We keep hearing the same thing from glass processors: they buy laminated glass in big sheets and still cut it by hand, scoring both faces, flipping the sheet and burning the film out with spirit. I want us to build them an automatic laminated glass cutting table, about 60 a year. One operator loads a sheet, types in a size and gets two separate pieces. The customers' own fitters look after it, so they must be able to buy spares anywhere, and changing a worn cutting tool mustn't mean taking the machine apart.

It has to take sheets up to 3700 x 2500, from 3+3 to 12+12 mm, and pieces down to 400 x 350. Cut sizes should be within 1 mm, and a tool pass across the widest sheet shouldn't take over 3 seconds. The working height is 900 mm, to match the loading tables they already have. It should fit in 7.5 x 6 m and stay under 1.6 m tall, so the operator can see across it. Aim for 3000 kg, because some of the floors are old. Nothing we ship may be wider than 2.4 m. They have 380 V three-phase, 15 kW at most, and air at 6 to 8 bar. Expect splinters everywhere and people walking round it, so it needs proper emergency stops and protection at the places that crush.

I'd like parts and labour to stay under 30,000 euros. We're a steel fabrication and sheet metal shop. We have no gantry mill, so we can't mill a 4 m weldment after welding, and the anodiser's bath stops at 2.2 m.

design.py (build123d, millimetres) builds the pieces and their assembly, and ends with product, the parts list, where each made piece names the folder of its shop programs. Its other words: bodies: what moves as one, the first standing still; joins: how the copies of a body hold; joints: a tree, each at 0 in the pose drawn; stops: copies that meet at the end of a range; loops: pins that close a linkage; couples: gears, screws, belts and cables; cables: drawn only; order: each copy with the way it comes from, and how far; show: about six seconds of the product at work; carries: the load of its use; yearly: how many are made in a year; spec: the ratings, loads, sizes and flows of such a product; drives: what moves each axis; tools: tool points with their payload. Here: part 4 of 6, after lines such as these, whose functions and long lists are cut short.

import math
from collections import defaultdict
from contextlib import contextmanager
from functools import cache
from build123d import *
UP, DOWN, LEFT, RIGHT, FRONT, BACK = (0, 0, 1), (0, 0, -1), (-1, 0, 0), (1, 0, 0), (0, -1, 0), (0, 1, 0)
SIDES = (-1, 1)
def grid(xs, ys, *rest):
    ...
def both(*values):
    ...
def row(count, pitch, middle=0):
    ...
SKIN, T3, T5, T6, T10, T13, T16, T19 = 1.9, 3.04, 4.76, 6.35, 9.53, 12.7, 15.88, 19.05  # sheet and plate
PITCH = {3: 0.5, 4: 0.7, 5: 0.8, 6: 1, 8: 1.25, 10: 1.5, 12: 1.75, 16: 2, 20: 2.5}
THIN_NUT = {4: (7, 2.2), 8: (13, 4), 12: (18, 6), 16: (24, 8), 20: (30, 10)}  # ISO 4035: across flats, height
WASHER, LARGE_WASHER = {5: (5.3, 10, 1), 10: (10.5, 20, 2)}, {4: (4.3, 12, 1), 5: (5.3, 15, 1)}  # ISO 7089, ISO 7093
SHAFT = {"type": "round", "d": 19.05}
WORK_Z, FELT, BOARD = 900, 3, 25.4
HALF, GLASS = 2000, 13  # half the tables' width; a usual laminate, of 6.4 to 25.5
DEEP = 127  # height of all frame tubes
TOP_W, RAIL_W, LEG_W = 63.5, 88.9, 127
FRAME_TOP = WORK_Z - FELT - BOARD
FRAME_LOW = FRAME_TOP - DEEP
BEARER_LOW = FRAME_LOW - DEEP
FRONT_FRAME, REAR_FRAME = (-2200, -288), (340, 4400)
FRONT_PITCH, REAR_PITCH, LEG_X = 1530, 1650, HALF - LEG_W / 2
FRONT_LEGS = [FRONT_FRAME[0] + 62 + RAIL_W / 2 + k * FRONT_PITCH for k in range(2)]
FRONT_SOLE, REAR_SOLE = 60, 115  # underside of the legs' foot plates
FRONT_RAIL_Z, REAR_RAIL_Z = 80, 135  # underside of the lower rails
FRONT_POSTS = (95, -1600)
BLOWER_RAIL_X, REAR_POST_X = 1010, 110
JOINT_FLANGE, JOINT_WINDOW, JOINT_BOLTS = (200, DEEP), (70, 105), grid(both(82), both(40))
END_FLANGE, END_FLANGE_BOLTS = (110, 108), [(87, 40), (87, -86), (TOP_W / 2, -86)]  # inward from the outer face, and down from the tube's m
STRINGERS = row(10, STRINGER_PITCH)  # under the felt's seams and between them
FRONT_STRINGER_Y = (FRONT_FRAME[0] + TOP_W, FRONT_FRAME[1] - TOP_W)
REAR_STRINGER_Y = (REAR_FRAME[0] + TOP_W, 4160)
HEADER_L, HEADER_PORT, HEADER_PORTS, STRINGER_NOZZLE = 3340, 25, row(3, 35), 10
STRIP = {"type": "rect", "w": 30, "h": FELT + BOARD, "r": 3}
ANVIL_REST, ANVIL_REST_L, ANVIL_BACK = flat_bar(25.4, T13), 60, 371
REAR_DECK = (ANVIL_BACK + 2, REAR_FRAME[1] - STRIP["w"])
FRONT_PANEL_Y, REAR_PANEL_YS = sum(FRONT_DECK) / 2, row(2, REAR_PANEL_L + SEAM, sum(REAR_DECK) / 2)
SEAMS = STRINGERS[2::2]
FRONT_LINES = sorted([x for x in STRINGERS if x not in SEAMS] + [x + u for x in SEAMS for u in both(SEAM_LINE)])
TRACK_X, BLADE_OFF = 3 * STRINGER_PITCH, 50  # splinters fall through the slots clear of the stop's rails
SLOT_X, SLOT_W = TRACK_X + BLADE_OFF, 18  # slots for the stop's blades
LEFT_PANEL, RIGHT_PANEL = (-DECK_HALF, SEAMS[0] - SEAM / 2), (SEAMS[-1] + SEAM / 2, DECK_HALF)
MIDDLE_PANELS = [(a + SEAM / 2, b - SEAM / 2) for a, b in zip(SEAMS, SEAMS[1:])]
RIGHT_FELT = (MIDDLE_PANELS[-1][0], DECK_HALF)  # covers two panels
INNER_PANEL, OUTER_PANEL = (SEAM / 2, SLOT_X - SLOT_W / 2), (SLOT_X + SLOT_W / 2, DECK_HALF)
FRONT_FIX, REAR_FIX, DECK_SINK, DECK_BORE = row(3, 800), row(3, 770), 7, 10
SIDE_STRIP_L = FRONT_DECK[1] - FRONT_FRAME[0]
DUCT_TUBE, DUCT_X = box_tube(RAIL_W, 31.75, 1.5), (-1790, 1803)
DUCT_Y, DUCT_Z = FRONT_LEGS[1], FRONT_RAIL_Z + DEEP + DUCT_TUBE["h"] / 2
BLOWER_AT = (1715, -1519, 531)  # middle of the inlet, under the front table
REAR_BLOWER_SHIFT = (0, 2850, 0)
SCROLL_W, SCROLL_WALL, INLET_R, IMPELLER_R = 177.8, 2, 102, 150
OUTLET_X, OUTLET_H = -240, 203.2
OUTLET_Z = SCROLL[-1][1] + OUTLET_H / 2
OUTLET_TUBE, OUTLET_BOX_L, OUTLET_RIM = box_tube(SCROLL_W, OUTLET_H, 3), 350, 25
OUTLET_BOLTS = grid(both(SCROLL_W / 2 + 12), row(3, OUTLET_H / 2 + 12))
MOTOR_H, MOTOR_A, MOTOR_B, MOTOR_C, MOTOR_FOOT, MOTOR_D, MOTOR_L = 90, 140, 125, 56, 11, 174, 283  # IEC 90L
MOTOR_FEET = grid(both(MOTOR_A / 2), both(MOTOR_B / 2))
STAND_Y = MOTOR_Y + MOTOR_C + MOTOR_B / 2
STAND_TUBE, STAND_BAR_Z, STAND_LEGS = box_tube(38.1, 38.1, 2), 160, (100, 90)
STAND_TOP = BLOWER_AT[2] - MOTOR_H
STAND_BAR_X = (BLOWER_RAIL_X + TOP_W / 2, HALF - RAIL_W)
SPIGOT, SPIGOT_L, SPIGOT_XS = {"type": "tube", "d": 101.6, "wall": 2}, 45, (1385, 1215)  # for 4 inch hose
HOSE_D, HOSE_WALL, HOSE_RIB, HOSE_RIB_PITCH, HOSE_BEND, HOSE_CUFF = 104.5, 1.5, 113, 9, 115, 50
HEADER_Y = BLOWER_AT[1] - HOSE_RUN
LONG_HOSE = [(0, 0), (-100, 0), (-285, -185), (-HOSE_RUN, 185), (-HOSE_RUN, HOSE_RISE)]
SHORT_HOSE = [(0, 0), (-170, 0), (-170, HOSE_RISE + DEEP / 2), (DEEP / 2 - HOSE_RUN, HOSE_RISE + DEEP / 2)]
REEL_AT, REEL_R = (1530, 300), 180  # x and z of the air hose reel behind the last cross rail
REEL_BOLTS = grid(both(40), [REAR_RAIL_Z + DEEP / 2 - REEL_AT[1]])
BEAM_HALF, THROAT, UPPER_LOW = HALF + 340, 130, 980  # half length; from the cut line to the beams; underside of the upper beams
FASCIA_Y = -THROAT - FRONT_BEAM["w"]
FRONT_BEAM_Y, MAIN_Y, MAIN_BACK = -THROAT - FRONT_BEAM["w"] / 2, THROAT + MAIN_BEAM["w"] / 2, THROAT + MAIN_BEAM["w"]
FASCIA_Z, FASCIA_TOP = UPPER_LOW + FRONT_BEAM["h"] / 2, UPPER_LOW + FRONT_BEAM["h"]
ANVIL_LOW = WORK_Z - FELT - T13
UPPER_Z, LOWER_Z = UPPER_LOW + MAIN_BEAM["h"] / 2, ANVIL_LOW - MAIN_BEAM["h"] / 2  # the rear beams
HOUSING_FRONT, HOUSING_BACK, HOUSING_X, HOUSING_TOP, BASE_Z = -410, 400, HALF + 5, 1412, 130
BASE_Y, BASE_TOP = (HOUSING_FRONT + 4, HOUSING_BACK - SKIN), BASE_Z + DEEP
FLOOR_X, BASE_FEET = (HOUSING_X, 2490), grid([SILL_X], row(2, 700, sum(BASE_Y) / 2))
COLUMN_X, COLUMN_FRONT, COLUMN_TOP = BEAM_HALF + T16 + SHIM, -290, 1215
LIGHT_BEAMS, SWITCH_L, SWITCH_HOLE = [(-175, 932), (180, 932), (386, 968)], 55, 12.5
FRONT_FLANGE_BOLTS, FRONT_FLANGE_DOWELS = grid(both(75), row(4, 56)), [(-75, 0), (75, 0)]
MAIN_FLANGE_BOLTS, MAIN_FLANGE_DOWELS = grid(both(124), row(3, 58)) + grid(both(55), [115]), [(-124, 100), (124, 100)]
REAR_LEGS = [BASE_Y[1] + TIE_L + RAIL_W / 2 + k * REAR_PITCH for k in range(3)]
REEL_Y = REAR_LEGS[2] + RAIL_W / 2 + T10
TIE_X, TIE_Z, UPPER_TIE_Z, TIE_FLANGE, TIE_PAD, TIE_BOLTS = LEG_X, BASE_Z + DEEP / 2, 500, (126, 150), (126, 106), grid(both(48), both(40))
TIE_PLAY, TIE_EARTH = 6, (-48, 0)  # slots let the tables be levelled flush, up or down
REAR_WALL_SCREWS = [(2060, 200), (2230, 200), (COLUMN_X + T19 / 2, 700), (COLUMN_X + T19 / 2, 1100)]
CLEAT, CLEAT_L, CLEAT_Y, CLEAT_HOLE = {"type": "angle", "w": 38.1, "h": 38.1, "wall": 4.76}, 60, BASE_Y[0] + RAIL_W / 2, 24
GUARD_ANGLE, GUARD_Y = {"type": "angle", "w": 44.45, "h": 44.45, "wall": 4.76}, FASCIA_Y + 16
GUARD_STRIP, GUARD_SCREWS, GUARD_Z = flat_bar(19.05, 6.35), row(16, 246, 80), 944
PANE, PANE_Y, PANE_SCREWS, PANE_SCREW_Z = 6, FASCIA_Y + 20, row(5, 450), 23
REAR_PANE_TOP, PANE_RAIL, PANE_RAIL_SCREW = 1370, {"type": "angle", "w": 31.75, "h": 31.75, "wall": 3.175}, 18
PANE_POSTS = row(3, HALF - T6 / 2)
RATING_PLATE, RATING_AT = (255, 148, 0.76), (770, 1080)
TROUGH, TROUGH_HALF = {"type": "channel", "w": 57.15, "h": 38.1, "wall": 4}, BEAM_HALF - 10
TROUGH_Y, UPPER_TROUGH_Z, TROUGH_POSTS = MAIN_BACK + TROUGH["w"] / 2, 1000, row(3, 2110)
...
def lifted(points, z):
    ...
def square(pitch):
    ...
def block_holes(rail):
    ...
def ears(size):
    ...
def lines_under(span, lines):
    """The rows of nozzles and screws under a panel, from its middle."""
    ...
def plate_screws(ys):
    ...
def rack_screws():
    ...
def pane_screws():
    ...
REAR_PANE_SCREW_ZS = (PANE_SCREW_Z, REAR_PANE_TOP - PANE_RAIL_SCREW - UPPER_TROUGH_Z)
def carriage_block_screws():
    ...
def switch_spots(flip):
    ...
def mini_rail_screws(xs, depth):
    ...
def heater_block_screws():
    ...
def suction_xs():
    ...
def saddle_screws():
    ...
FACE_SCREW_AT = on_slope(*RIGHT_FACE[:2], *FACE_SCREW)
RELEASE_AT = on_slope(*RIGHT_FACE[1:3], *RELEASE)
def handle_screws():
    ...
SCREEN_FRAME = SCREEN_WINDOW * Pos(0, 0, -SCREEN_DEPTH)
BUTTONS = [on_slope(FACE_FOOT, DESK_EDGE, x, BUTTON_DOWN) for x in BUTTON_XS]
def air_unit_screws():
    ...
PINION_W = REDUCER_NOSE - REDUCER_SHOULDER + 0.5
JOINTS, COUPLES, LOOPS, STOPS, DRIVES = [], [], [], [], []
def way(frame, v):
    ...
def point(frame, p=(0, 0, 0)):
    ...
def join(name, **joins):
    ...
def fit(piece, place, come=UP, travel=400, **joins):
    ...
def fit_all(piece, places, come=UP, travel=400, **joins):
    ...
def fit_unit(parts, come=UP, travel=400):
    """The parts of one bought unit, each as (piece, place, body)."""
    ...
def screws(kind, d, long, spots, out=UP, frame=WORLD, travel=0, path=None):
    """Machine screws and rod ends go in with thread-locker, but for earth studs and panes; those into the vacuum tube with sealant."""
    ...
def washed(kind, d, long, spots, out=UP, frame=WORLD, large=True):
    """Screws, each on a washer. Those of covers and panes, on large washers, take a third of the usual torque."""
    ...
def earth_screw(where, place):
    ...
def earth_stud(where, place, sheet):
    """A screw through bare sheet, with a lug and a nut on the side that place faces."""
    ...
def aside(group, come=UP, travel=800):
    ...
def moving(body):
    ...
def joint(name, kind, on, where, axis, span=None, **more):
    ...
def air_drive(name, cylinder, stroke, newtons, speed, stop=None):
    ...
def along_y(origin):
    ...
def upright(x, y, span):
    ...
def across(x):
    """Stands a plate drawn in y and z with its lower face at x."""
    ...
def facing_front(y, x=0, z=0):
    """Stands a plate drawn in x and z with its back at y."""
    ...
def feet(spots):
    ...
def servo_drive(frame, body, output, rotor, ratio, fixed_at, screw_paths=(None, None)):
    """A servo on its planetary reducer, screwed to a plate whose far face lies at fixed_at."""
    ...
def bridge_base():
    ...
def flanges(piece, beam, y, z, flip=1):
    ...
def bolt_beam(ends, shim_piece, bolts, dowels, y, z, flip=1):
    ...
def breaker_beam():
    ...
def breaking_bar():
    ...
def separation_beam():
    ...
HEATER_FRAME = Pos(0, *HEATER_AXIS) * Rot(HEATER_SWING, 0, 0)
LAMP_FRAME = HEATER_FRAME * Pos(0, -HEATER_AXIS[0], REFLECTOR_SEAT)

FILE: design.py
def heater():
    name = "heater"
    with moving(name), aside(name):
        shaft = fit("Heater shaft", HEATER_FRAME * Pos(middle(HEATER_SHAFT_X), 0, 0))
        for x in sorted(HEATER_BLOCKS + HEATER_ARMS + CRANKS, key=abs):  # threaded on from the middle outward
            s = 1 if x > 0 else -1
            if x in HEATER_BLOCKS:
                with moving("frame"):
                    post = fit("Heater block", lay((x, *HEATER_AXIS), BACK, UP), (s, 0, 0), 1200)
                    fit("Dry bush", at((x + s * T19 / 2, *HEATER_AXIS), (s, 0, 0)), (s, 0, 0), 1200, press=post)
            else:
                turn = 0 if x in HEATER_ARMS else CRANK_ANGLE
                lever = fit("Heater crank" if turn else "Heater arm", HEATER_FRAME * Rot(turn, 0, 0) * across(x), (s, 0, 0), 1200)
                pin = HEATER_FRAME * Rot(turn - 90 if turn else 0, 0, 0) * at((x, -16, 0), BACK)
                fit("Spring pin", pin, way(pin, DOWN), 40, press=[lever, shaft])
        fit_all("Slide screw", [LAMP_FRAME * Pos(x, 0, 0) for x in SLIDING_ARMS], way(LAMP_FRAME, UP), 20)
        fit("Reflector", LAMP_FRAME, LEFT, 2 * BAR_HALF)
        screws("Button screw", 5, 16, [(FIXED_ARM, 0, REFLECTOR_FLOOR)], UP, LAMP_FRAME)
        cut_out = LAMP_FRAME * at((CUT_OUT_X, 0, 0), DOWN, BACK)
        fit("Cut-out", cut_out, way(cut_out, UP), 30)
        screws("Tapping screw", 2.9, 6.5, grid(CUT_OUT_SCREWS, [0], 0.6), UP, cut_out)
        earth_stud("reflector", LAMP_FRAME * at((REFLECTOR_EARTH, 0, 0), DOWN), REFLECTOR_FLOOR)
        clips = fit_all("Tube clip", [LAMP_FRAME * Pos(x, 0, TUBE_Z) for x in CLIP_XS], way(LAMP_FRAME, UP), 40)
        screws("Tapping screw", 4.2, 6.5, grid(CLIP_XS, [0], REFLECTOR_FLOOR + CLIP_T), UP, LAMP_FRAME)
        fit("Heater tube", LAMP_FRAME * Pos(0, 0, TUBE_Z), RIGHT, 2 * BAR_HALF, clamp=clips)
    screws("Cap screw", 6, 30, [p for x in STATIONS for p in lifted(moved(heater_block_screws(), x), BREAKER_TOP)], DOWN)
    joint(name, "hinge", "frame", (HEATER_BLOCKS[1], *HEATER_AXIS), LEFT, (0, HEATER_SWING))
    for side, x in zip(("left", "right"), CRANKS):
        barrel, rod, pivot = f"{side} heater cylinder", f"{side} heater rod", (x + T16 / 2 + PIVOT_L / 2, CRANK_PIN[0], PIVOT_Z)
        inner, outer = [at((pivot[0] + s * ROD_EYE["wide"] / 2, *CRANK_PIN), (s, 0, 0)) for s in SIDES]
        with moving(rod):
            fit("Eye washer", inner, RIGHT, 30)
        cylinder = fit_unit([("Heater cylinder", Pos(pivot), barrel), ("Heater rod", Pos(pivot), rod)], RIGHT, 60)
        with moving(rod):
            fit("Eye washer", outer, RIGHT, 30)
        fit("Pivot screw", at((x + T16 / 2, CRANK_PIN[0], PIVOT_Z), RIGHT), RIGHT, 30)
        with moving(name):
            fit("Crank screw", at((x + T16 / 2, *CRANK_PIN), RIGHT), RIGHT, 30)
        joint(barrel, "hinge", "frame", pivot, RIGHT, (-3, 3))
        joint(rod, "slide", barrel, pivot, UP, (0, ROUND["stroke"]))
        LOOPS.append({"between": [rod, name], "at": [pivot[0], *CRANK_PIN], "axis": list(RIGHT)})
    DRIVES.append({"joint": name, "by": cylinder, "rated": 25, "peak": 34, "speed": 60})
    with moving("separation beam"):
        plates = [fit("Separation plate", Pos(s * PLATE_L / 2, 0, ANVIL_LOW)) for s in SIDES]
        screws("Sunk screw", 6, 20, lifted(plate_screws(SEP_SCREW_YS), WORK_Z - FELT))
        fit_all("Suction pad", [Pos(x, SEP_Y, ANVIL_LOW) for x in suction_xs()], travel=40)
        for s, plate in zip(SIDES, plates):
            fit("Separation felt", Pos(s * PLATE_L / 2, 0, WORK_Z - FELT), glue=plate)


def clamp_brackets(beam, s):
    return fit_all("Clamp bracket", [Pos(x, s * CLAMP_Y, BRACKET_Z) for x in STATIONS], (0, -s, 0), weld=beam)


def clamp(name, brackets, s):
    y = s * CLAMP_Y
    for x, bracket in zip(HEATER_BLOCKS, brackets):
        fit("Guide bush", at((x, y, BRACKET_Z + T13), DOWN), travel=60, press=bracket)
    places = [at((x, y, BRACKET_Z), DOWN, BACK) for x in STATIONS]
    cylinders = [fit_unit([("Clamp cylinder", place, "frame"), ("Clamp rod", place, name)], DOWN, 200) for place in places]
    screws("Cap screw", 8, 25, [p for x in STATIONS for p in lifted(moved(square(COMPACT[63]["holes"]), x, y), BRACKET_Z + T13)])
    with moving(name):
        with aside(name, DOWN, 300):
            bar = fit("Clamp bar", Pos(0, y, CLAMP_LOW + CLAMP_H / 2))
            fit_all("Guide rod", [Pos(x, y, CLAMP_TOP) for x in HEATER_BLOCKS])
            screws("Sunk screw", 10, 60, grid(HEATER_BLOCKS, [y], CLAMP_LOW), DOWN)
            for x, edge in grid(both(BAR_HALF / 2), row(2, CLAMP_W - CLAMP_PAD[0], y)):
                fit("Clamp pad", Pos(x, edge, CLAMP_LOW - CLAMP_PAD[1]), DOWN, glue=bar)
        screws("Sunk screw", 10, 60, grid(STATIONS, [y], CLAMP_LOW), DOWN)
    joint(name, "slide", "frame", (HEATER_BLOCKS[1], y, BRACKET_Z), DOWN, (0, CLAMP_STROKE))
    air_drive(name, cylinders[0], CLAMP_STROKE, 4 * 1870, 50)


def tool_slide(name, carriage, frame, x, axis, piece, cylinder, bore, stroke, top, block_depth, rail_depth):
    """A slide on its size 12 rail, with the cylinder that feeds it; the roller's has its ports toward the carriage's end, clear of the clamps."""
    c, back, toward_glass = COMPACT[bore], axis + TOOL_PLATE_OFF, way(frame, DOWN)
    fit("Slide rail", frame * lay((x, back, PLATE_LOW - rail_depth), DOWN, RIGHT), FRONT, 60)
    screws("Cap screw", 3, 10, [(x, back - RAIL_12["h"] + RAIL_12["sink"], PLATE_LOW - d) for x, d in mini_rail_screws([x], rail_depth)], FRONT, frame)
    place = frame * Pos(x, axis, PLATE_LOW) * Rot(0, 0, 90 * (x == ROLLER_X)) * Rot(0, 180, 0)
    parts = fit_unit([(f"{cylinder} cylinder", place, carriage), (f"{cylinder} rod", place, name)], FRONT, 100)
    screws("Cap screw", c["thread"], 25, lifted(moved(square(c["holes"]), x, axis), PLATE_TOP), UP, frame)
    with moving(name):
        fit("Slide block", frame * lay((x, back, PLATE_LOW - block_depth), DOWN, RIGHT), toward_glass, 130)
        fit(f"Rod nut M{c['kk']}", frame * Pos(x, axis, PLATE_LOW - top), toward_glass, 130)
        slide = fit(piece, frame * lay((x, axis, PLATE_LOW), DOWN, BACK), toward_glass, 150)
        screws("Cap screw", 3, 35, [(x + v, axis - SLIDE_FRONT, PLATE_LOW - block_depth - u) for u, v in block_holes(RAIL_12)], FRONT, frame)
    joint(name, "slide", carriage, point(frame, (x, back - RAIL_12["h"] / 2, PLATE_LOW - block_depth)), toward_glass, (0, stroke))
    air_drive(name, parts, stroke, round(0.6 * math.pi * bore ** 2 / 4), 100 if bore == 25 else 50)
    return slide


def tool(piece, frame, x, depth):
    seat = frame * Pos(x, -MAIN_Y, PLATE_LOW - depth)
    fit(piece, seat, way(frame, DOWN), 40)
    screws("Set screw", 5, 8, [(0, -8 - (SHANK_FLAT[1] if piece == "Blade holder" else SHANK / 2 - 0.02), ARM_H / 2)], FRONT, seat)
    return seat


def upper_head(name, frame):
    fit("Upper tool plate", frame * lay((0, UPPER_AXIS + TOOL_PLATE_OFF, PLATE_LOW), RIGHT, DOWN), DOWN)
    screws("Cap screw", 6, 30, grid(UPPER_PLATE_BOLTS, [UPPER_AXIS + TOOL_PLATE_OFF + T13 / 2], PLATE_TOP), UP, frame)
    for axis_name, x, piece, holder, depth in (("upper score", SCORE_X, "Score slide", "Cutting head", SCORE_SEAT), ("film blade", BLADE_X, "Blade slide", "Blade holder", HOLDER_SEAT)):
        tool_slide(axis_name, name, frame, x, UPPER_AXIS, piece, "Tool", 25, TOOL_STROKE, SLIDE_TOP, UPPER_BLOCK, UPPER_RAIL)
        with moving(axis_name):
            seat = tool(holder, frame, x, depth)
    with moving("film blade"):
        fit("Blade", seat * Pos(0, BLADE_Y, 0), FRONT, 40)
        screws("Button screw", 4, 8, [(0, BLADE_Y - BLADE_T / 2, -BLADE_SCREW)], FRONT, seat)
    slide = tool_slide("breaking roller", name, frame, ROLLER_X, UPPER_AXIS, "Roller slide", "Roller", 50, TOOL_STROKE, ROLLER_SLIDE_TOP, UPPER_BLOCK, UPPER_RAIL)
    axle = frame * at((ROLLER_X, UPPER_AXIS, PLATE_LOW - ROLLER_TIP + ROLLER_R), BACK)
    with moving("roller"), aside("roller", DOWN, 80):
        roller = fit("Breaking roller", axle * Pos(0, 0, -ROLLER_W / 2))
        fit("Roller bush", axle * Pos(0, 0, -ROLLER_BUSH[1] / 2), FRONT, 30, press=roller)
    with moving("breaking roller"):
        fit("Roller pin", axle * Pos(0, 0, -SLIDE_BACK), FRONT, 50, press=slide)
    joint("roller", "hinge", "breaking roller", point(axle), BACK)
    depth = middle([d for _, d in FINDER_BOLTS])
    fit("Edge finder", frame * lay((FINDER_X, UPPER_AXIS + TOOL_PLATE_OFF, PLATE_LOW - depth), LEFT, DOWN), FRONT, 60)
    screws("Cap screw", 3, 20, [(x, UPPER_AXIS + TOOL_PLATE_OFF - 12, PLATE_LOW - d) for x, d in FINDER_BOLTS], FRONT, frame)


def lower_head(name, frame):
    fit("Lower tool plate", frame * lay((0, LOWER_AXIS + TOOL_PLATE_OFF, PLATE_LOW), RIGHT, DOWN), UP)
    screws("Cap screw", 6, 30, grid(LOWER_PLATE_BOLTS, [LOWER_AXIS + TOOL_PLATE_OFF + T13 / 2], PLATE_TOP), UP, frame)
    tool_slide("lower score", name, frame, SCORE_X, LOWER_AXIS, "Lower slide", "Lower tool", 25, LOWER_STROKE, LOWER_SLIDE_TOP, LOWER_BLOCK, LOWER_RAIL)
    with moving("lower score"):
        tool("Cutting head", frame, SCORE_X, LOWER_TIP - HEAD_L)


def seat_frame(flip, x=0):
    """On the rail seats of the upper (1) or the lower (-1) beam, z pointing away from the glass."""
    return lay((x, MAIN_Y, (UPPER_Z if flip > 0 else LOWER_Z) + flip * SEAT_RISE), (flip, 0, 0), BACK)


def cutting_beam(side, flip, head):
    name, z, seats, frame = f"{side} carriage", UPPER_Z if flip > 0 else LOWER_Z, seat_frame(flip), seat_frame(flip, HOME)
    pinion_body, rotor_body, out = f"{side} pinion", f"{side} rotor", (0, 0, flip)
    with aside(f"{side} beam"):
        beam = fit(f"{side.title()} beam", Pos(0, MAIN_Y, z))
        ends = flanges("Main flange", beam, MAIN_Y, z, flip)
        beds = [(kind, seats * Pos(0, y, 0) * Rot(0, 0, 180 * (y < 0))) for kind, y in (*grid(["Rail"], both(RAIL_GAUGE)), ("Rack", RACK_Y))]
        bars = [fit(f"{kind} seat", place * Pos(0, 0, -BED - T10 / 2), out, weld=beam) for kind, place in beds]
        fit_all("Switch dog", [seats * Pos(x, SWITCH_Y, T19 / 2 - T13) for x in both(DOG_X)], out, weld=beam)
        if flip > 0:
            trough = fit("Upper trough", Pos(0, TROUGH_Y, UPPER_TROUGH_Z), BACK, weld=beam)
            posts = fit_all("Pane post", [across(x - T6 / 2) for x in PANE_POSTS], BACK, weld=trough)
            fit("Pane rail", Pos(0, MAIN_BACK + TROUGH["w"], REAR_PANE_TOP) * Rot(180, 0, 0), FRONT, weld=posts)
            clamp("rear clamp", clamp_brackets(beam, 1), 1)
        for (kind, place), bar in zip(beds, bars):
            fit(f"{kind} bed", place, "poured", glue=bar)
        for y in both(RAIL_GAUGE):
            fit_unit([("Carriage rail", seats * Pos(0, y, 0), "frame"), *[("Carriage block", frame * Pos(x, y, 0), name) for x in both(BLOCK_X)]], out)
        screws("Cap screw", 5, 20, grid(RAIL_SCREWS, both(RAIL_GAUGE), RAIL_20["h"] - RAIL_20["sink"]), UP, seats)
        racks = [fit("Rack", Pos(x, 0, 0) * seats * Pos(0, RACK_Y, 0), out) for x in both(RACK_L / 2)]
        screws("Cap screw", 6, 25, grid(rack_screws(), [RACK_Y], RACK_H - 7), UP, seats)
        buffers = [fit("Carriage buffer", at((s * BEAM_HALF, MAIN_Y, z + flip * (SEAT_RISE + PLATE_LOW + T16 / 2)), (-s, 0, 0)), (-s, 0, 0), 20) for s in SIDES]
        with moving(name):
            with aside(name, out):
                plate = fit(f"{side.title()} carriage plate", frame * Pos(0, 0, PLATE_LOW))
                drive = frame * Pos(0, 0, PLATE_TOP)
                motor = servo_drive(drive, name, pinion_body, rotor_body, CARRIAGE_RATIO, T16)
                with moving(pinion_body):
                    low = -REDUCER_SHOULDER - PINION_W
                    pinion = fit("Pinion", drive * Pos(0, 0, low), way(frame, DOWN), 40)
                    fit("Pinion washer", drive * Pos(0, 0, low - 2), way(frame, DOWN), 20)
                    screws("Cap screw", 6, 16, [(0, 0, low - 2)], DOWN, drive)
                head(name, frame)
                for x, y in switch_spots(flip):
                    fit("Proximity switch", frame * Pos(x, y, T19 - T13 + 2), out, 70)
                    fit("Switch nut", frame * Pos(x, y, PLATE_TOP), out, 30)
                fit("Chain bracket", frame * Pos(0, 0, PLATE_TOP), out)
                screws("Cap screw", 5, 12, lifted(CHAIN_BOLTS, PLATE_TOP + T3), UP, frame)
            washed("Cap screw", 5, 22, lifted(carriage_block_screws(), PLATE_TOP), UP, frame, large=False)
    bolt_beam(ends, "Main shim", MAIN_FLANGE_BOLTS, MAIN_FLANGE_DOWELS, MAIN_Y, z, flip)
    travel = (-2 * HOME - OVERRUN, OVERRUN)
    joint(name, "slide", "frame", point(frame, (0, RAIL_GAUGE, RAIL_20["h"] / 2)), RIGHT, travel)
    joint(pinion_body, "hinge", name, point(drive), UP)
    joint(rotor_body, "hinge", name, point(drive, (0, 0, REDUCER_L)), UP)
    STOPS.extend({"joint": name, "at": end, "between": [plate, buffer]} for end, buffer in zip(travel, buffers))
    COUPLES.append({"follows": pinion_body, "drive": name, "ratio": math.degrees(1 / PINION_R), "between": [pinion, racks[1]], "unit": True})
    DRIVES.append({"joint": name, "by": motor, "rated": 320, "peak": 960, "speed": 2000})


def anvil():
    plates = [fit("Anvil plate", Pos(s * PLATE_L / 2, 0, ANVIL_LOW)) for s in SIDES]
    screws("Sunk screw", 6, 20, lifted(plate_screws(ANVIL_SCREW_YS), WORK_Z - FELT))
    for s, plate in zip(SIDES, plates):
        fit("Anvil felt", Pos(s * PLATE_L / 2, 0, WORK_Z - FELT), glue=plate)


def fascia_beam():
    with aside("fascia beam"):
        beam = fit("Fascia beam", Pos(0, FRONT_BEAM_Y, FASCIA_Z))
        ends = flanges("Front flange", beam, FRONT_BEAM_Y, FASCIA_Z)
        fit("Guard angle", lay((0, GUARD_Y, UPPER_LOW), LEFT, BACK), DOWN, weld=beam)
        fit("Pane angle", Pos(0, PANE_Y, FASCIA_TOP), weld=beam)
        clamp("front clamp", clamp_brackets(beam, -1), -1)
        fit("Guard strip", facing_front(GUARD_Y - GUARD_STRIP["h"] / 2, 0, GUARD_Z), FRONT)
        screws("Button screw", 4, 12, grid(GUARD_SCREWS, [GUARD_Y - GUARD_STRIP["h"]], GUARD_Z), FRONT)
        fit("Rating plate", facing_front(FASCIA_Y, *RATING_AT), FRONT, glue=beam)
        fit_all("Pad mark", [facing_front(FASCIA_Y, x, PAD_MARK_Z) for x in suction_xs()], FRONT, glue=beam)
        panes("Front pane", PANE_Y + CLEAT["wall"] + PANE, FASCIA_TOP, [PANE_SCREW_Z])
    bolt_beam(ends, "Front shim", FRONT_FLANGE_BOLTS, FRONT_FLANGE_DOWELS, FRONT_BEAM_Y, FASCIA_Z)


def panes(piece, back, z, screw_zs):
    fit_all(piece, [facing_front(back, x, z) for x in both(HALF / 2)])
    washed("Button screw", 4, 12, [(x, back, z + v) for x, v in grid(pane_screws(), screw_zs)], BACK)


def held_by_nuts(piece, place, low, high, onward=()):
    """An M12 sensor that looks along -z, through a plate that lies from low to high."""
    fit(piece, place, way(place, UP), 70)
    for z, out, travel in ((low, DOWN, low), (high, UP, SWITCH_L - high)):
        fit("Switch nut", place * at((0, 0, z), out), [tuple(way(place, Vector(out) * round(travel + 2))), *onward])


def light_barriers():
    proud = SWITCH_L - T19 - THIN_NUT[12][1] - 2
    for s in SIDES:
        for y, z in LIGHT_BEAMS:
            held_by_nuts("Light barrier", at((s * (COLUMN_X - proud), y, z), (s, 0, 0)), proud, proud + T19)


# ---------------------------------------------------------------- controls and housings
# Units on the DIN rails, from the front: rail, count, width, height, depth, terminals a side.
DIN_UNITS = {"PLC": (0, 1, 150, 90, 75, 14), "Safety relay": (0, 1, 67.5, 100, 115, 9), "Power supply": (0, 1, 63, 125, 113, 4), "Heater relay": (0, 1, 45, 100, 110, 3),
             "Breaker": (1, 5, 54, 85, 70, 3), "Contactor": (1, 4, 45, 80, 85, 3), "Terminal strip": (2, 1, 400, 50, 45, 32)}


def on_panel(y, z):
    return lay((PANEL_X, y, z), FRONT, UP)


def controls():
    with aside("control panel", LEFT):
        fit("Control panel", across(PANEL_X))
        rails = fit_all("DIN rail", [on_panel(DIN_Y, z) for z in DIN_ZS], LEFT)
        screws("Button screw", 4, 6, [(PANEL_X - 1, DIN_Y + y, z) for y in DIN_BOLTS for z in DIN_ZS], LEFT)
        taken = [DIN_Y - DIN_L / 2 + 18] * len(DIN_ZS)
        for piece, (rail, count, w, *_) in DIN_UNITS.items():
            for _ in range(count):
                fit(piece, on_panel(taken[rail] + w / 2, DIN_ZS[rail]), BACK, DIN_L, clamp=rails[rail])
                taken[rail] += w + 4
        fit_all("Servo drive", [on_panel(*spot) for spot in DRIVE_AT], LEFT)
        screws("Cap screw", 4, 8, [(PANEL_X - EAR_T, *p) for spot in DRIVE_AT for p in moved(ears(DRIVE_SIZE), *spot)], LEFT)
        fit_all("Standoff", [on_panel(*p) for p in moved(PCB_BOLTS, *PCB_AT)], LEFT, 20)
        fit("Valve board", on_panel(*PCB_AT) * Pos(0, 0, PCB_RISE), LEFT)
        screws("Cap screw", 3, 6, lifted(PCB_BOLTS, PCB_RISE + PCB[2]), UP, on_panel(*PCB_AT))
        earth_stud("panel", at((PANEL_X, *PANEL_EARTH), LEFT), T3)
    screws("Cap screw", 8, 16, [(PANEL_X, y, z) for y, z in PANEL_BOLTS], LEFT)


def air_units():
    for s in SIDES:
        earth_screw(("column", s), at((s * COLUMN_X, *FRAME_EARTH), (-s, 0, 0)))
    for piece, spots in AIR_UNITS.items():
        fit_all(piece, [facing_front(COLUMN_FRONT - T5, x, z) for x, z in spots], FRONT)
    screws("Cap screw", 4, 8, [(x, COLUMN_FRONT - T5 - EAR_T, z) for x, z in air_unit_screws()], FRONT)


def in_sheet(piece, place, nut="Ring nut M22", onward=()):
    fit(piece, place, way(place, UP), 60)
    fit(nut, place * at((0, 0, -SKIN), DOWN), [tuple(way(place, (0, 0, -50))), *onward])


def washed_nuts(places):
    """M4 nuts that bear on plastic, each on a large washer."""
    fit_all("Large washer M4", places, way(places[0], UP), 20)
    fit_all("Nut M4", [place * Pos(0, 0, LARGE_WASHER[4][2]) for place in places], way(places[0], UP), 20)


def weld_studs(place, sheet):
    fit_all("Weld stud", [place * Pos(*p) for p in DOOR_STUDS], way(place, UP), 30, weld=sheet)


def on_studs(piece, place):
    fit(piece, place, way(place, UP), 30)
    washed_nuts([place * Pos(*p) for p in lifted(DOOR_STUDS, DOOR_SWITCH[2])])


def earth_housing(s):
    earth_stud(("housing", s), at((s * HOUSING_EARTH[0], HOUSING_BACK - SKIN, HOUSING_EARTH[1]), FRONT), SKIN)


def screw_housing(s):
    washed("Cap screw", 5, 12, [(s * (HOUSING_X - CLEAT_HOLE), CLEAT_Y, BASE_TOP + CLEAT["wall"])])
    washed("Button screw", 5, 10, [(s * x, HOUSING_BACK, z) for x, z in REAR_WALL_SCREWS], BACK)


def right_housing():
    inside, seam, hinge_at = HOUSING_FRONT + SKIN, SEAM_Z + SEAM_GAP / 2, (DOORWAY[0] + HINGE_OFF, HOUSING_FRONT + HINGE_OFF)
    switch_at, magnet_at = at((DOORWAY[1], inside, DOOR_SWITCH_Z), BACK, RIGHT), at((DOORWAY[1] - DOOR_GAP, inside, DOOR_SWITCH_Z), BACK, LEFT)
    with aside("right housing", UP, 1400):
        front = fit("Right front", across(HOUSING_X + SKIN))
        cheek = fit("Right cheek", across(HOUSING_X), LEFT, weld=front)
        side = fit("Right side", across(RIGHT_X - SKIN), RIGHT, weld=front)
        skirt = fit("Right skirt", Pos(0, 0, BASE_Z), DOWN, weld=cheek)
        fit("Splice strip", facing_front(inside + SKIN, middle(FLOOR_X), seam), BACK, 600, weld=[front, skirt])  # spot welds
        fit("Splice strip", lay((RIGHT_X - 2 * SKIN, middle((HOUSING_FRONT, BULGE_Y)) + 60, seam), BACK, UP), BACK, weld=[side, skirt])
        fit("Cleat", along_y((HOUSING_X, CLEAT_Y, BASE_TOP)), LEFT, weld=cheek)
        rear = fit("Right rear", Pos(0, 0, SHELL_LOW), BACK, weld=side)
        rear_skirt = fit("Right rear skirt", Pos(0, 0, BULGE_LOW), BACK, weld=skirt)
        fit("Splice strip", facing_front(HOUSING_BACK - SKIN, middle((HOUSING_X, COLUMN_X)), seam), LEFT, weld=[rear, rear_skirt])
        fit("Right lid", Pos(0, 0, HOUSING_TOP - SKIN), weld=[rear, front])
        weld_studs(switch_at, front)
        hinges = [fit_unit([("Hinge arm", Pos(*hinge_at, z), "frame"), ("Hinge sleeve", Pos(*hinge_at, z), "door")], BACK, 300) for z in HINGE_ZS]
        with moving("door"):
            door = fit("Door", facing_front(inside), FRONT)
            for arm, sleeve in hinges:
                join(arm, weld=front)
                join(sleeve, weld=door)
            weld_studs(magnet_at, door)
            fit("Door handle", at((HANDLE_AT[0], HOUSING_FRONT, HANDLE_AT[1]), FRONT, UP), FRONT)
            screws("Cap screw", 4, 10, [(x, inside, z) for x, z in handle_screws()], BACK)
            on_studs("Door magnet", magnet_at)
        on_studs("Door switch", switch_at)
        catch = fit("Door catch", at((DOORWAY[1] + 4, inside, HANDLE_AT[1]), BACK, RIGHT), BACK, 300, glue=front)
        screws("Tapping screw", 4.2, 9.5, [(0, 0, 0)], UP, FACE_SCREW_AT)
        fit("Sight pane", across(RIGHT_X - SKIN - PANE), LEFT, 500)
        screws("Button screw", 4, 12, [(RIGHT_X, y, z) for y, z in SIGHT_SCREWS], RIGHT)
        washed_nuts([at((RIGHT_X - SKIN - PANE, y, z), LEFT) for y, z in SIGHT_SCREWS])
        in_sheet("Emergency stop", at((RIGHT_STOP_AT[0], HOUSING_BACK, RIGHT_STOP_AT[1]), BACK))
        in_sheet("Air coupling", at((AIR_INLET_AT[0], HOUSING_BACK, AIR_INLET_AT[1]), BACK))
        in_sheet("Release valve", RELEASE_AT)
        earth_housing(1)
    screw_housing(1)
    joint("door", "hinge", "frame", (*hinge_at, HINGE_ZS[0]), DOWN, (0, 90), holds_by="hand")  # shut, its magnetic catch holds it
    STOPS.extend([{"joint": "door", "at": 0, "between": [door, catch]}, {"joint": "door", "at": 90, "between": [door, front]}])


def left_housing():
    with aside("console housing", UP, 1400):
        side = fit("Left side", across(LEFT_X))
        front = fit("Left front", across(LEFT_X + SKIN), RIGHT, weld=side)
        ledge = fit("Ledge", across(LEFT_X + SKIN), RIGHT, weld=[side, front])
        console = fit("Console", across(LEFT_X + SKIN), RIGHT, weld=side)
        plate = fit("Screen plate", SCREEN_FRAME * Pos(0, 0, -SKIN), RIGHT, 600, weld=side)
        cheek = fit("Left cheek", across(-HOUSING_X - SKIN), RIGHT, weld=[front, ledge, console, plate])
        fit("Cleat", lay((-HOUSING_X, CLEAT_Y, BASE_TOP), FRONT, RIGHT), RIGHT, weld=cheek)
        wall = fit("Cabinet wall", Pos(0, 0, CABINET_LOW), BACK, 700, weld=[side, console])
        fit_all("Panel spacer", [at((CABINET_X - SKIN, y, z), LEFT) for y, z in PANEL_BOLTS], BACK, 700, weld=wall)
        floor = fit("Cabinet floor", Pos(0, 0, CABINET_LOW - SKIN), DOWN, weld=[side, wall])
        fit("Left rear", facing_front(HOUSING_BACK), BACK, weld=[side, console, wall, floor])
        entry = lay((CABINET_X, *ENTRY_AT), BACK, UP)
        fit("Cable entry", entry, RIGHT, 40)
        screws("Tapping screw", 4.2, 9.5, lifted(ENTRY_SCREWS, EAR_T), UP, entry)
        in_sheet("Cable gland", at((CONSOLE_GLAND_AT[0], CABINET_FRONT, CONSOLE_GLAND_AT[1]), FRONT), "Ring nut M32", [(-300, 0, 0)])
        fit("Touch screen", SCREEN_FRAME, way(SCREEN_FRAME, UP), 100)
        screws("Cap screw", 4, 10, lifted(SCREEN_BOLTS, -SKIN), DOWN, SCREEN_FRAME, 300)
        for place in BUTTONS:
            in_sheet("Push button", place, onward=[(0, 150, 0), (0, 0, -1000)])
        in_sheet("Emergency stop", at((LEFT_X, *LEFT_STOP_AT), LEFT))
        in_sheet("Isolator", at((ISOLATOR_AT[0], HOUSING_BACK, ISOLATOR_AT[1]), BACK))
        in_sheet("Cable gland", at((GLAND_AT[0], HOUSING_BACK, GLAND_AT[1]), BACK), "Ring nut M32", [(0, -150, 0), (0, 0, 300), (-300, 0, 0)])
        earth_housing(-1)
    screw_housing(-1)
    controls()
    with aside("hatch", LEFT, 200):
        fit("Hatch", across(LEFT_X - SKIN))
        fit("Fan", lay((LEFT_X, *FAN_AT), BACK, UP), RIGHT)
        fit("Fan filter", lay((LEFT_X - SKIN, *FAN_AT), FRONT, UP), LEFT)
        screws("Button screw", 4, 20, [(LEFT_X - SKIN - FILTER_T, *p) for p in moved(FAN_BOLTS, *FAN_AT)], LEFT)
        earth_stud("hatch", at((LEFT_X, *HATCH_EARTH), RIGHT), SKIN)
    screws("Tapping screw", 4.2, 9.5, [(LEFT_X - SKIN, *p) for p in HATCH_SCREWS], LEFT)

# ---------------------------------------------------------------- tables
def leg_frame(y, come, posts=(), to=()):
    """Two legs of the front table with a lower rail and a bearer between them; to: the side rails that reach it."""
    legs = [fit("Front leg", upright(s * LEG_X, y, (FRONT_SOLE + T19, FRAME_LOW)), come, weld=to[k:k + 1]) for k, s in enumerate(SIDES)]
    rail = fit("Cross rail", Pos(0, y, FRONT_RAIL_Z + DEEP / 2), come, weld=legs + list(to[2:]))
    props = [fit("Front post", upright(x, y, (FRONT_RAIL_Z + DEEP, BEARER_LOW)), weld=rail) for x in posts]
    bearer = fit("Cross rail", Pos(0, y, FRAME_LOW - DEEP / 2), weld=legs + props)
    for s, leg in zip(SIDES, legs):
        fit("Foot plate", Pos(s * LEG_X, y, FRONT_SOLE), DOWN, weld=leg)
    return legs, rail, bearer


def side_rail(piece, s, leg, y, rail_z):
    return fit(piece, along_y((s * (HALF - RAIL_W / 2), y, rail_z + DEEP / 2)), BACK, weld=leg)


TOP_Z = FRAME_TOP - DEEP / 2


def side_tube(piece, s, span, legs):
    return fit(piece, lay((s * (HALF - TOP_W / 2), middle(span), TOP_Z), (0, -s, 0), (s, 0, 0)), weld=legs)


def on_station_pad(y):
    return lay((-HALF - T6, y, TOP_Z), FRONT, UP)


def stop_station(side, y):
    fit("Station pad", on_station_pad(y) * Pos(0, 0, -T6), LEFT, weld=side)
    fit("Stop station", on_station_pad(y), LEFT, 100)
    screws("Cap screw", 4, 8, lifted(ears(STATION_BOX), EAR_T), UP, on_station_pad(y))


def header_cap(header, s, y):
    fit("Header cap", lay((s * HEADER_L / 2, y, FRAME_LOW - DEEP / 2), (0, s, 0), UP), DOWN, 300, weld=header)


def air_frame(shift, header, rails):
    """The header's spigots, and the blower's stand between two rails. All seams of the air's way are welded tight."""
    y = HEADER_Y + shift[1]
    spigots = [fit("Hose spigot", upright(SPIGOT_XS[0], y, (BEARER_LOW - SPIGOT_L, BEARER_LOW)), DOWN, weld=header),
               fit("Hose spigot", along_y((SPIGOT_XS[1], y + (DEEP + SPIGOT_L) / 2, FRAME_LOW - DEEP / 2)), BACK, weld=header)]
    x, y, bar_top, half, bars, legs = BLOWER_AT[0], BLOWER_AT[1] + shift[1] + STAND_Y, STAND_BAR_Z + STAND_TUBE["h"], STAND_TUBE["h"] / 2, [], []
    for v in both(STAND_LEGS[1]):
        bars.append(fit("Stand bar", Pos(middle(STAND_BAR_X), y + v, bar_top - half), DOWN, 150, weld=rails))
        legs += fit_all("Stand leg", [upright(x + u, y + v, (bar_top, STAND_TOP - T6)) for u in both(STAND_LEGS[0])], UP, 100, weld=bars[-1])
    for k, u in enumerate(both(STAND_LEGS[0])):
        for z, between in ((bar_top, bars), (STAND_TOP - T6, legs[k::2])):
            fit("Stand rail", along_y((x + u, y, z - half)), UP, 100, weld=between)
    fit("Stand plate", Pos(x, y, STAND_TOP - T6), RIGHT, 600, weld=legs)
    return spigots


def blower(name, shift, header_spigots):
    frame = Pos(BLOWER_AT) * Pos(shift)
    parts = fit_unit([*[(f"Blower {part}", frame, "frame") for part in ("scroll", "guard", "cowl", "motor")], ("Blower rotor", frame, name)], [(0, 0, 25), (370, 0, 0), (0, 0, 25), (500, 0, 0)])
    for x, y in moved(MOTOR_FEET, 0, STAND_Y):
        fit("Lock nut", frame * Pos(x, y, MOTOR_FOOT - MOTOR_H), (math.copysign(1, x), 0, 0), 30)
    screws("Cap screw", 8, 30, lifted(moved(MOTOR_FEET, 0, STAND_Y), -MOTOR_H - T6), DOWN, frame)
    mouth = frame * lay((OUTLET_X, SCROLL_W / 2, OUTLET_Z), FRONT, UP)
    starts = [frame * Pos(x - BLOWER_AT[0], 0, OUTLET_Z) for x in SPIGOT_XS]
    with aside(f"{name} outlet", DOWN, 620):
        box = fit("Outlet box", frame * Pos(OUTLET_X - T6 - OUTLET_BOX_L / 2, SCROLL_W / 2, OUTLET_Z))
        fit("Outlet flange", mouth, RIGHT, weld=box)
        fit("Outlet cap", mouth * Pos(0, 0, T6 + OUTLET_BOX_L), LEFT, weld=box)
        spigots = fit_all("Hose spigot", [start * along_y((0, -SPIGOT_L / 2, 0)) for start in starts], FRONT, weld=box)
    screws("Cap screw", 6, 12, lifted(OUTLET_BOLTS, -4), DOWN, mouth)
    for piece, turns, start, ends in zip(("Long air hose", "Short air hose"), (LONG_HOSE, SHORT_HOSE), starts, zip(spigots, header_spigots)):
        hose = fit(piece, start, "threaded", clamp=ends)  # bent by hand and pushed on; its clips do the clamping
        for end, before in (turns[:2], turns[:-3:-1]):
            axis = (Vector(0, *before) - Vector(0, *end)).normalized()
            fit("Hose clip", start * at(Vector(0, *end) + axis * HOSE_CUFF / 2, axis, LEFT), "opened", clamp=hose)
    joint(name, "hinge", "frame", point(frame, (0, STAND_Y, 0)), BACK)
    DRIVES.append({"joint": name, "by": parts[3:], "rated": 7.3, "peak": 16, "speed": 17220})


def on_table(span, s, y):
    """Panels of side -1 lie turned about the table's middle."""
    return Pos(s * middle(span), y, FRAME_TOP) * Rot(0, 0, 90 - 90 * s)


def decks(panels, lines, fix):
    """Each panel as (name, span, side, y)."""
    boards = [fit(f"{name} deck", on_table(*where)) for name, *where in panels]
    screws("Tapping screw", 4.2, 25, [point(on_table(*where), (*p, BOARD - DECK_SINK)) for _, *where in panels for p in grid(lines_under(where[0], lines), fix)])
    return boards


def felts(panels, boards):
    for (name, *where), under in zip(panels, boards):
        fit(f"{name} felt", on_table(*where) * Pos(0, 0, BOARD), glue=under)


def side_strip(span, s, t, glued_to):
    """The mitred edge strip on side t, at a table's outer end toward s."""
    inset = STRIP["w"] / 2
    fit("Side strip", lay((t * (HALF - inset), span[s > 0] - s * (SIDE_STRIP_L + inset) / 2, FRAME_TOP + STRIP["h"] / 2), (0, s, 0), (t, 0, 0)), glue=glued_to)


def tie(piece, side, leg, leg_y, beam_y, z, earthed=None):
    """Gives the places of its bolts."""
    s = 1 if beam_y > leg_y else -1
    flange = lay((side * TIE_X, beam_y - s * T16, z), (s, 0, 0), UP)
    tube = fit(piece, along_y((side * TIE_X, middle((leg_y + s * RAIL_W / 2, beam_y - s * (T16 + T13))), z)), (0, s, 0), weld=leg)
    fit("Tie flange", flange, (0, s, 0), weld=tube)
    if earthed:
        earth_screw(earthed, flange * Pos(*TIE_EARTH, T13))
    return [point(flange, p) for p in lifted(TIE_BOLTS, T13)]


def front_table():
    with aside("front table", FRONT, 600):
        near, near_rail, near_bearer = leg_frame(FRONT_LEGS[0], FRONT, FRONT_POSTS)
        rails = [side_rail("Front side rail", s, leg, middle(FRONT_LEGS), FRONT_RAIL_Z) for s, leg in zip(SIDES, near)]
        rails.append(fit("Front blower rail", along_y((BLOWER_RAIL_X, middle(FRONT_LEGS), FRONT_RAIL_Z + DEEP / 2)), BACK, weld=near_rail))
        far, far_rail, far_bearer = leg_frame(FRONT_LEGS[1], BACK, to=rails)
        duct = fit("Cable duct", Pos(middle(DUCT_X), DUCT_Y, DUCT_Z), BACK, weld=far_rail)
        bolts = []
        for s, leg, x in zip(SIDES, far, DUCT_X):
            fit("Duct bush", lay((x, DUCT_Y, DUCT_Z), (0, s, 0), UP), (s, 0, 0), 20, glue=duct)
            bolts += tie("Lower tie", s, leg, FRONT_LEGS[1], BASE_Y[0], TIE_Z, s < 0 and "front table") + tie("Upper tie", s, leg, FRONT_LEGS[1], FASCIA_Y, UPPER_TIE_Z)
        sides = [side_tube("Front side tube", s, FRONT_FRAME, legs) for s, *legs in zip(SIDES, near, far)]
        ends = [fit("End tube", lay((0, y - s * TOP_W / 2, TOP_Z), (s, 0, 0), (0, s, 0)), (0, s, 0), weld=sides) for s, y in zip(SIDES, FRONT_FRAME)]
        stringers = [fit("Seam stringer" if x in SEAMS else "Front stringer", along_y((x, middle(FRONT_STRINGER_Y), TOP_Z)), weld=[*ends, near_bearer, far_bearer]) for x in STRINGERS]
        header = fit("Air header", Pos(0, HEADER_Y, FRAME_LOW - DEEP / 2), DOWN, 300, weld=stringers)
        for s in SIDES:
            header_cap(header, s, HEADER_Y)
        spigots = air_frame((0, 0, 0), header, rails[1:])
        stop_station(sides[0], STATION_YS[0])
        feet(grid(both(LEG_X), FRONT_LEGS, FRONT_SOLE))
        blower("front blower", (0, 0, 0), spigots)
        panels = [(name, span, 1, FRONT_PANEL_Y) for name, span in (("Left", LEFT_PANEL), *[("Middle", span) for span in MIDDLE_PANELS], ("Right", RIGHT_PANEL))]
        boards = decks(panels, FRONT_LINES, FRONT_FIX)
        felts([*panels[:-2], ("Right", RIGHT_FELT, 1, FRONT_PANEL_Y)], [*boards[:-2], boards[-2:]])
        fit("End strip", lay((0, FRONT_FRAME[0] + STRIP["w"] / 2, FRAME_TOP + STRIP["h"] / 2), LEFT, FRONT), glue=[ends[0], boards[0], boards[-1]])
        for t, side, board in zip(SIDES, sides, (boards[0], boards[-1])):
            side_strip(FRONT_FRAME, -1, t, [side, board])
    washed("Cap screw", 10, 30, bolts, FRONT, large=False)


STOP_DRIVE = lay((STOP_MOUNT_X, DRIVE_Y, BELT_Z), FRONT, UP)


def stop_drive():
    name, saddle_y, tab = "stop", STOP_Y + STOP_REACH, STOP_SWITCH_TOP - SWITCH_TAB_Z
    for y in STOP_SWITCHES:
        held_by_nuts("Proximity switch", at((STOP_SWITCH_X, y, STOP_SWITCH_TOP), DOWN), tab - T5, tab, [(-50, 0, 0), (0, 0, 300)])
    motor = servo_drive(STOP_DRIVE, "frame", "stop shaft", "stop rotor", STOP_RATIO, T13, [[(x, 0, 0), (0, 0, 300)] for x in (24, -130)])
    with moving("stop shaft"), aside("stop shaft", [(30, 0, 0), (0, 0, 300)]):
        shaft, pulleys = fit("Stop shaft", Pos(middle(STOP_SHAFT_X), DRIVE_Y, BELT_Z)), []
        for x in sorted(PILLOW_XS, key=abs):
            place = at((x, DRIVE_Y, BELT_Z), UP, RIGHT if x < 0 else LEFT)
            fit_unit([("Pillow block", place, "frame"), ("Pillow insert", place, "stop shaft")], LEFT if x < 0 else RIGHT, 1200)
        screws("Set screw", 6, 6, [(x - math.copysign(PILLOW["set"], x), DRIVE_Y, BELT_Z + SHAFT["d"] / 2 + 6) for x in PILLOW_XS])
        for s in SIDES:
            pulleys.append(fit("Pulley", at((s * BELT_X, DRIVE_Y, BELT_Z), (-s, 0, 0), UP), (s, 0, 0), 150))
        coupling = fit("Coupling", at((COUPLING_X, DRIVE_Y, BELT_Z), RIGHT, FRONT), LEFT, 60)
        for x, hub in zip(STOP_PINS, [coupling, *pulleys]):
            fit("Spring pin", Pos(x, DRIVE_Y, BELT_Z - 16), UP, 40, press=[hub, shaft])
    screws("Cap screw", 10, 25, grid(PILLOW_XS, row(2, PILLOW["bolts"], DRIVE_Y), BELT_Z - PILLOW["high"] + PILLOW["foot"]))
    joint(name, "slide", "frame", (TRACK_X, saddle_y, TRACK_TOP + RAIL_20["h"] / 2), BACK, [y - STOP_Y for y in STOP_ENDS])
    joint("stop shaft", "hinge", "frame", (0, DRIVE_Y, BELT_Z), LEFT)
    joint("stop rotor", "hinge", "frame", point(STOP_DRIVE, (0, 0, REDUCER_L)), LEFT)
    for s, side, pulley in zip(SIDES, ("left", "right"), pulleys):
        x, idler_body = s * TRACK_X, f"{side} idler"
        fit_unit([("Stop rail", along_y((x, middle(TRACK_Y), TRACK_TOP)), "frame"), *[("Stop block", along_y((x, saddle_y + y, TRACK_TOP)), name) for y in both(BLOCK_X)]])
        screws("Cap screw", 5, 16, [(x, middle(TRACK_Y) + y, TRACK_TOP + RAIL_20["h"] - RAIL_20["sink"]) for y in STOP_RAIL_SCREWS])
        buffers = [fit("Stop buffer", at((x, y, SADDLE_LOW + T10 / 2), (0, -t, 0)), (0, -t, 0), 20) for t, y in zip(SIDES, TRACK_Y)]
        with moving(idler_body):
            idler = fit("Idler", at((s * BELT_X, IDLER_Y, BELT_Z), RIGHT))
        fit("Idler bolt", at((s * (BELT_X - 15), IDLER_Y, BELT_Z), (s, 0, 0)), (s, 0, 0), 50)
        saddle_at = Pos(x, saddle_y, SADDLE_LOW) * Rot(0, 0, 90 - 90 * s)
        with moving(name):
            with aside(f"{side} stop saddle"):
                saddle = fit("Stop saddle", saddle_at)
                fit("Stop blade", lay((s * SLOT_X - T13 / 2, saddle_y, SADDLE_TOP), BACK, UP), weld=saddle)
                belt_clamp = fit("Belt clamp", saddle_at * Pos(-BELT_OFF, 0, T10))
                screws("Cap screw", 5, 16, moved(BELT_CLAMP_BOLTS, -BELT_OFF), DOWN, saddle_at)  # from below, so that the deck stays on when a belt is changed
            washed("Cap screw", 5, 16, lifted(saddle_screws(), T10), UP, saddle_at, large=False)
        belt = fit("Belt", lay((s * BELT_X, middle((IDLER_Y, DRIVE_Y)), BELT_Z), BACK, UP), "threaded")
        joint(idler_body, "hinge", "frame", (s * BELT_X, IDLER_Y, BELT_Z), LEFT)
        COUPLES.append({"follows": idler_body, "drive": "stop shaft", "between": [idler, pulley], "belt": belt})
    COUPLES.append({"follows": "stop shaft", "drive": name, "ratio": 360 / (PULLEY_TEETH * BELT_PITCH), "between": [pulley, belt_clamp], "belt": belt})
    STOPS.extend({"joint": name, "at": y - STOP_Y, "between": [saddle, buffer]} for y, buffer in zip(STOP_ENDS, buffers))
    DRIVES.append({"joint": name, "by": motor, "rated": 710, "peak": 2130, "speed": 500})


REEL_FRAME = lay((REEL_AT[0], REEL_Y, REEL_AT[1]), LEFT, UP)
REAR_HEADER_Y = HEADER_Y + REAR_BLOWER_SHIFT[1]
JOINT_TUBES = grid(REAR_LEGS, (REAR_RAIL_Z + DEEP / 2, FRAME_LOW - DEEP / 2)) + [(REAR_HEADER_Y, FRAME_LOW - DEEP / 2)]  # the header's joint is sealed


def rear_half(s):
    """The weldment on one side of the rear table's joint; the right one has the middle posts and the blower."""
    def from_joint(piece, y, z, come, weld):
        tube = fit(piece, Pos(0, y, z) * Rot(0, 0, 90 - 90 * s), come, 300, weld=weld)
        fit("Joint flange", lay((0, y, z), (0, s, 0), UP), (-s, 0, 0), weld=tube)
        return tube

    legs, bearers, rails = [], [], []
    for k, y in enumerate(REAR_LEGS):
        legs.append(fit("Rear leg", upright(s * LEG_X, y, (REAR_SOLE + T19, FRAME_LOW)), BACK, weld=rails[:1]))
        fit("Foot plate", Pos(s * LEG_X, y, REAR_SOLE), DOWN, weld=legs[-1])
        rail, posts = from_joint("Half rail", y, REAR_RAIL_Z + DEEP / 2, BACK, [legs[-1], *rails[1:]]), []
        if s > 0:
            posts = [fit("Rear post", upright(REAR_POST_X, y, (REAR_RAIL_Z + DEEP, BEARER_LOW)), weld=rail)]
            fit("Foot plate", Pos(REAR_POST_X, y, REAR_RAIL_Z - T19), DOWN, weld=rail)
        bearers.append(from_joint("Half rail", y, FRAME_LOW - DEEP / 2, UP, [legs[-1], *posts]))
        rails = [side_rail("Rear side rail", s, legs[-1], y + REAR_PITCH / 2, REAR_RAIL_Z)] if k < 2 else []
        if s > 0 and k == 0:
            rails.append(fit("Rear blower rail", along_y((BLOWER_RAIL_X, y + REAR_PITCH / 2, REAR_RAIL_Z + DEEP / 2)), BACK, weld=rail))
            stand_rails = rails
    bolts = tie("Lower tie", s, legs[0], REAR_LEGS[0], BASE_Y[1], TIE_Z, ("rear table", s))
    side, ends = side_tube("Rear side tube", s, REAR_FRAME, legs), []
    for t, y in zip(SIDES, REAR_FRAME):
        ends.append(fit("Half end tube", lay((0, y - t * TOP_W / 2, TOP_Z), (s, 0, 0), (0, t, 0)), (0, t, 0), weld=side))
        fit("End flange", lay((s * T6 * (s == t), y, TOP_Z), (0, -t, 0), UP), (-s, 0, 0), weld=ends[-1])
    fit_all("Anvil rest", [Pos(s * PLATE_L / 2 + x, ANVIL_BACK - ANVIL_REST["w"] / 2, FRAME_TOP + T13 / 2) for x in PLATE_SCREWS], weld=ends[0])
    xs = [x for x in STRINGERS if s * x > 0]
    stringers = fit_all("Rear stringer", [along_y((x, middle(REAR_STRINGER_Y), TOP_Z)) for x in xs], weld=[ends[0], *bearers])
    for x, tube in zip(xs, stringers):
        fit("Stringer cap", lay((x, REAR_STRINGER_Y[1], TOP_Z), LEFT, UP), weld=tube)
    track = fit("Stop track", along_y((s * TRACK_X, middle(TRACK_Y), TRACK_TOP - TRACK_TUBE["h"] / 2)), weld=bearers)
    fit_all("Track end", [lay((s * TRACK_X, y, FRAME_LOW), (-t, 0, 0), UP) for t, y in zip(SIDES, TRACK_Y)], weld=track)
    fit("Idler lug", lay((s * (BELT_X - 15 - T16 / 2) - T16 / 2, IDLER_Y, BELT_Z), BACK, UP), weld=ends[0])
    fit_all("Bearing shelf", [Pos(x, DRIVE_Y, BELT_Z - PILLOW["high"] - T13) for x in PILLOW_XS if s * x > 0], weld=ends[1])
    header = from_joint("Right header" if s > 0 else "Left header", *JOINT_TUBES[-1], DOWN, stringers)
    header_cap(header, s, REAR_HEADER_Y)
    if s > 0:
        fit("Reel pad", REEL_FRAME * Pos(0, 0, -T10), BACK, weld=rail)
        spigots = air_frame(REAR_BLOWER_SHIFT, header, stand_rails)
        feet(grid([REAR_POST_X], REAR_LEGS, REAR_RAIL_Z - T19))
        blower("rear blower", REAR_BLOWER_SHIFT, spigots)
    else:
        fit("Reducer mount", lay((STOP_MOUNT_X, DRIVE_Y, BELT_Z), BACK, UP), weld=ends[1])
        fit_all("Switch tab", [Pos(STOP_SWITCH_X, y, SWITCH_TAB_Z) for y in STOP_SWITCHES], weld=track)
        stop_station(side, STATION_YS[1])
    feet(grid([s * LEG_X], REAR_LEGS, REAR_SOLE))
    return side, ends[1], bolts


def rear_table():
    with aside("rear table", BACK, 600):
        halves = []
        for s, name in zip(SIDES, ("left", "right")):
            with aside(f"{name} rear frame", (s, 0, 0), 300):
                halves.append(rear_half(s))
        holes = [p for tube in JOINT_TUBES for p in moved(JOINT_BOLTS, *tube)] + [(y - t * u, TOP_Z + v) for t, y in zip(SIDES, REAR_FRAME) for u, v in END_FLANGE_BOLTS]
        screws("Hex bolt", 10, 25, [(-T6, *p) for p in holes], LEFT)
        fit_all("Nut M10", [at((T6, *p), RIGHT) for p in holes], RIGHT, 20)
        stop_drive()
        fit_unit([("Reel drum", REEL_FRAME, "frame"), ("Reel hose", REEL_FRAME, "frame")], BACK, 600)
        screws("Cap screw", 6, 12, lifted(REEL_BOLTS, 4), UP, REEL_FRAME)
        panels = [(name, span, s, y) for y in REAR_PANEL_YS for name, span in (("Inner", INNER_PANEL), ("Outer", OUTER_PANEL)) for s in SIDES]
        boards, inset, z = decks(panels, STRINGERS, REAR_FIX), STRIP["w"] / 2, FRAME_TOP + STRIP["h"] / 2
        felts(panels, boards)
        for s, (side, end, _) in zip(SIDES, halves):
            fit("Half end strip", lay((0, REAR_FRAME[1] - inset, z), (s, 0, 0), BACK), glue=end)
            side_strip(REAR_FRAME, 1, s, side)
            fit("Plain strip", along_y((s * (HALF - inset), middle((REAR_DECK[0], REAR_FRAME[1] - SIDE_STRIP_L)), z)), glue=side)
        with moving("stop"):
            with aside("stop beam"):
                fit("Stop beam", Pos(0, STOP_Y + STOP_BEAM_Y, STOP_BEAM_Z + STOP_BEAM["h"] / 2))
                fit_all("Stop roller", [Pos(x, STOP_Y + STOP_ROLLER_R, STOP_BEAM_Z) for x in STOP_ROLLERS], DOWN, 40)
            screws("Cap screw", 6, 35, grid(both(SLOT_X), [STOP_Y + y for y in STOP_BEAM_BOLTS], STOP_BEAM_Z + STOP_BEAM["h"]))
    washed("Cap screw", 10, 30, [p for *_, bolts in halves for p in bolts], BACK, large=False)


def put_together():
    bridge_base()
    breaker_beam()
    breaking_bar()
    separation_beam()
    heater()
    cutting_beam("lower", -1, lower_head)
    anvil()
    fascia_beam()
    cutting_beam("upper", 1, upper_head)
    panes("Rear pane", MAIN_BACK + TROUGH["w"] + PANE, UPPER_TROUGH_Z, REAR_PANE_SCREW_ZS)
    light_barriers()
    air_units()
    right_housing()
    left_housing()
    front_table()
    rear_table()


put_together()


# ================================================================ materials and bought parts
STEEL, SHEET, ALU, PROFILE = "mild steel S235", "steel DC01", "aluminium 6061-T6", "aluminium 6063-T6"
LIGHT, WHITE, DARK, ANODISED, ZINC = "#c9cfcb paint", "#dfe3e2 paint", "#474d55 paint", "aluminium", "zinc steel"
MADE = [
    (STEEL, LIGHT, "Front leg, Rear leg, Front post, Rear post, Foot plate, Cross rail, Reel pad, Front side rail, Rear side rail, Front blower rail, Rear blower rail, End tube, Front side tube, Rear side tube, "
                   "Front stringer, Rear stringer, Stringer cap, Air header, Header cap, Hose spigot, Cable duct, Lower tie, Upper tie, Tie flange, Stand bar, Stand leg, Stand plate, "
                   "Outlet box, Outlet cap, Outlet flange, Stop track, Track end, Bearing shelf, Reducer mount, Idler lug, Stop saddle, Stop blade, "
                   "Half rail, Half end tube, Left header, Right header, Joint flange, End flange, Anvil rest, Seam stringer, Stand rail, Station pad, Switch tab"),
    (STEEL, WHITE, "Sill, Tie pad, Front base beam, Rear base beam, Floor plate, Column, Valve plate, Trough post, Lower trough, Upper trough, Front flange, Main flange, Fascia beam, Breaker beam, "
                   "Upper beam, Lower beam, Rail seat, Rack seat, Switch dog, Guard angle, Clamp bracket, Station plate, Rail stool, Cylinder upright, Pivot lug, "
                   "Separation tube, Separation cap, Block pad, Pull lug, Lifting beam, Beam prop, Pane post, Pane rail"),
    (STEEL, ZINC, "Chain bracket, Blade holder, Control panel"),
    ("galvanised steel DX51D", ZINC, "Front shim, Main shim"),
    ("steel C45", "bright steel", "Heater shaft, Stop shaft"),
    (SHEET, DARK, "Right front, Right side, Right cheek, Right skirt, Right rear, Right rear skirt, Right lid, Splice strip, Door, Console, Ledge, Left front, Left cheek, Left side, Left rear, Hatch, Screen plate, "
                  "Cabinet wall, Cabinet floor"),
    (STEEL, DARK, "Cleat, Pane angle"),
    (ALU, ANODISED, "Upper carriage plate, Lower carriage plate, Upper tool plate, Lower tool plate, Score slide, Blade slide, Lower slide, Roller slide, Heater block, Heater arm, Heater crank, "
                    "Stop beam, Clamp bar, Guard strip"),
    (ALU, "#1f2126 metal", "Anvil plate, Separation plate"),
    (PROFILE, ANODISED, "Breaking bar, Reflector"),
    ("aluminium 5052-H32", "#8e9296 metal", "Rating plate"),
    ("aluminium 5052-H32", "yellow paint", "Pad mark"),
    ("phosphor bronze", "bronze", "Guide bush"),
    ("phenolic laminate", "#6b3a26 plastic", "Breaking roller"),
    ("plywood", "plywood", "Left deck, Middle deck, Right deck, Inner deck, Outer deck"),
    ("felt", "#1b1d22 felt", "Left felt, Middle felt, Right felt, Inner felt, Outer felt, Anvil felt, Separation felt"),
    ("maple", "#e6e2c8 paint", "End strip, Half end strip, Side strip, Plain strip"),
    ("acrylic", "#170909 plastic", "Front pane, Rear pane"),
    ("acrylic", "#23262b plastic", "Sight pane"),
    ("acrylic", "white plastic", "Starter pad"),
    ("rubber NBR", "black rubber", "Clamp pad"),
    ("FR4", "green", "Valve board"),
]


def threads(spots, d, depth, toward=UP, male=False, pitch=None):
    return [{"male": male, "d": d, "pitch": pitch or PITCH[d], "from": list(Vector(p)), "to": list(Vector(p) + Vector(toward) * depth)} for p in spots]


def stud(z, d, long, pitch=None):
    return threads([(0, 0, z)], d, abs(long), UP if long > 0 else DOWN, True, pitch)


def bought(name, material, finish, grams, tapped=None, **more):
    return {"bought": name, "material": material, "finish": finish, "grams": grams, **({"threads": tapped} if tapped else {}), **more}


def rail_set(rail_piece, block_piece, rail, name, rail_grams, block_grams):
    return {rail_piece: bought(name, "bearing steel", "ground steel", rail_grams),
            block_piece: bought(name, "bearing steel", "ground steel", block_grams, threads(lifted(block_holes(rail), rail["top"]), rail["thread"], rail["deep"], DOWN))}
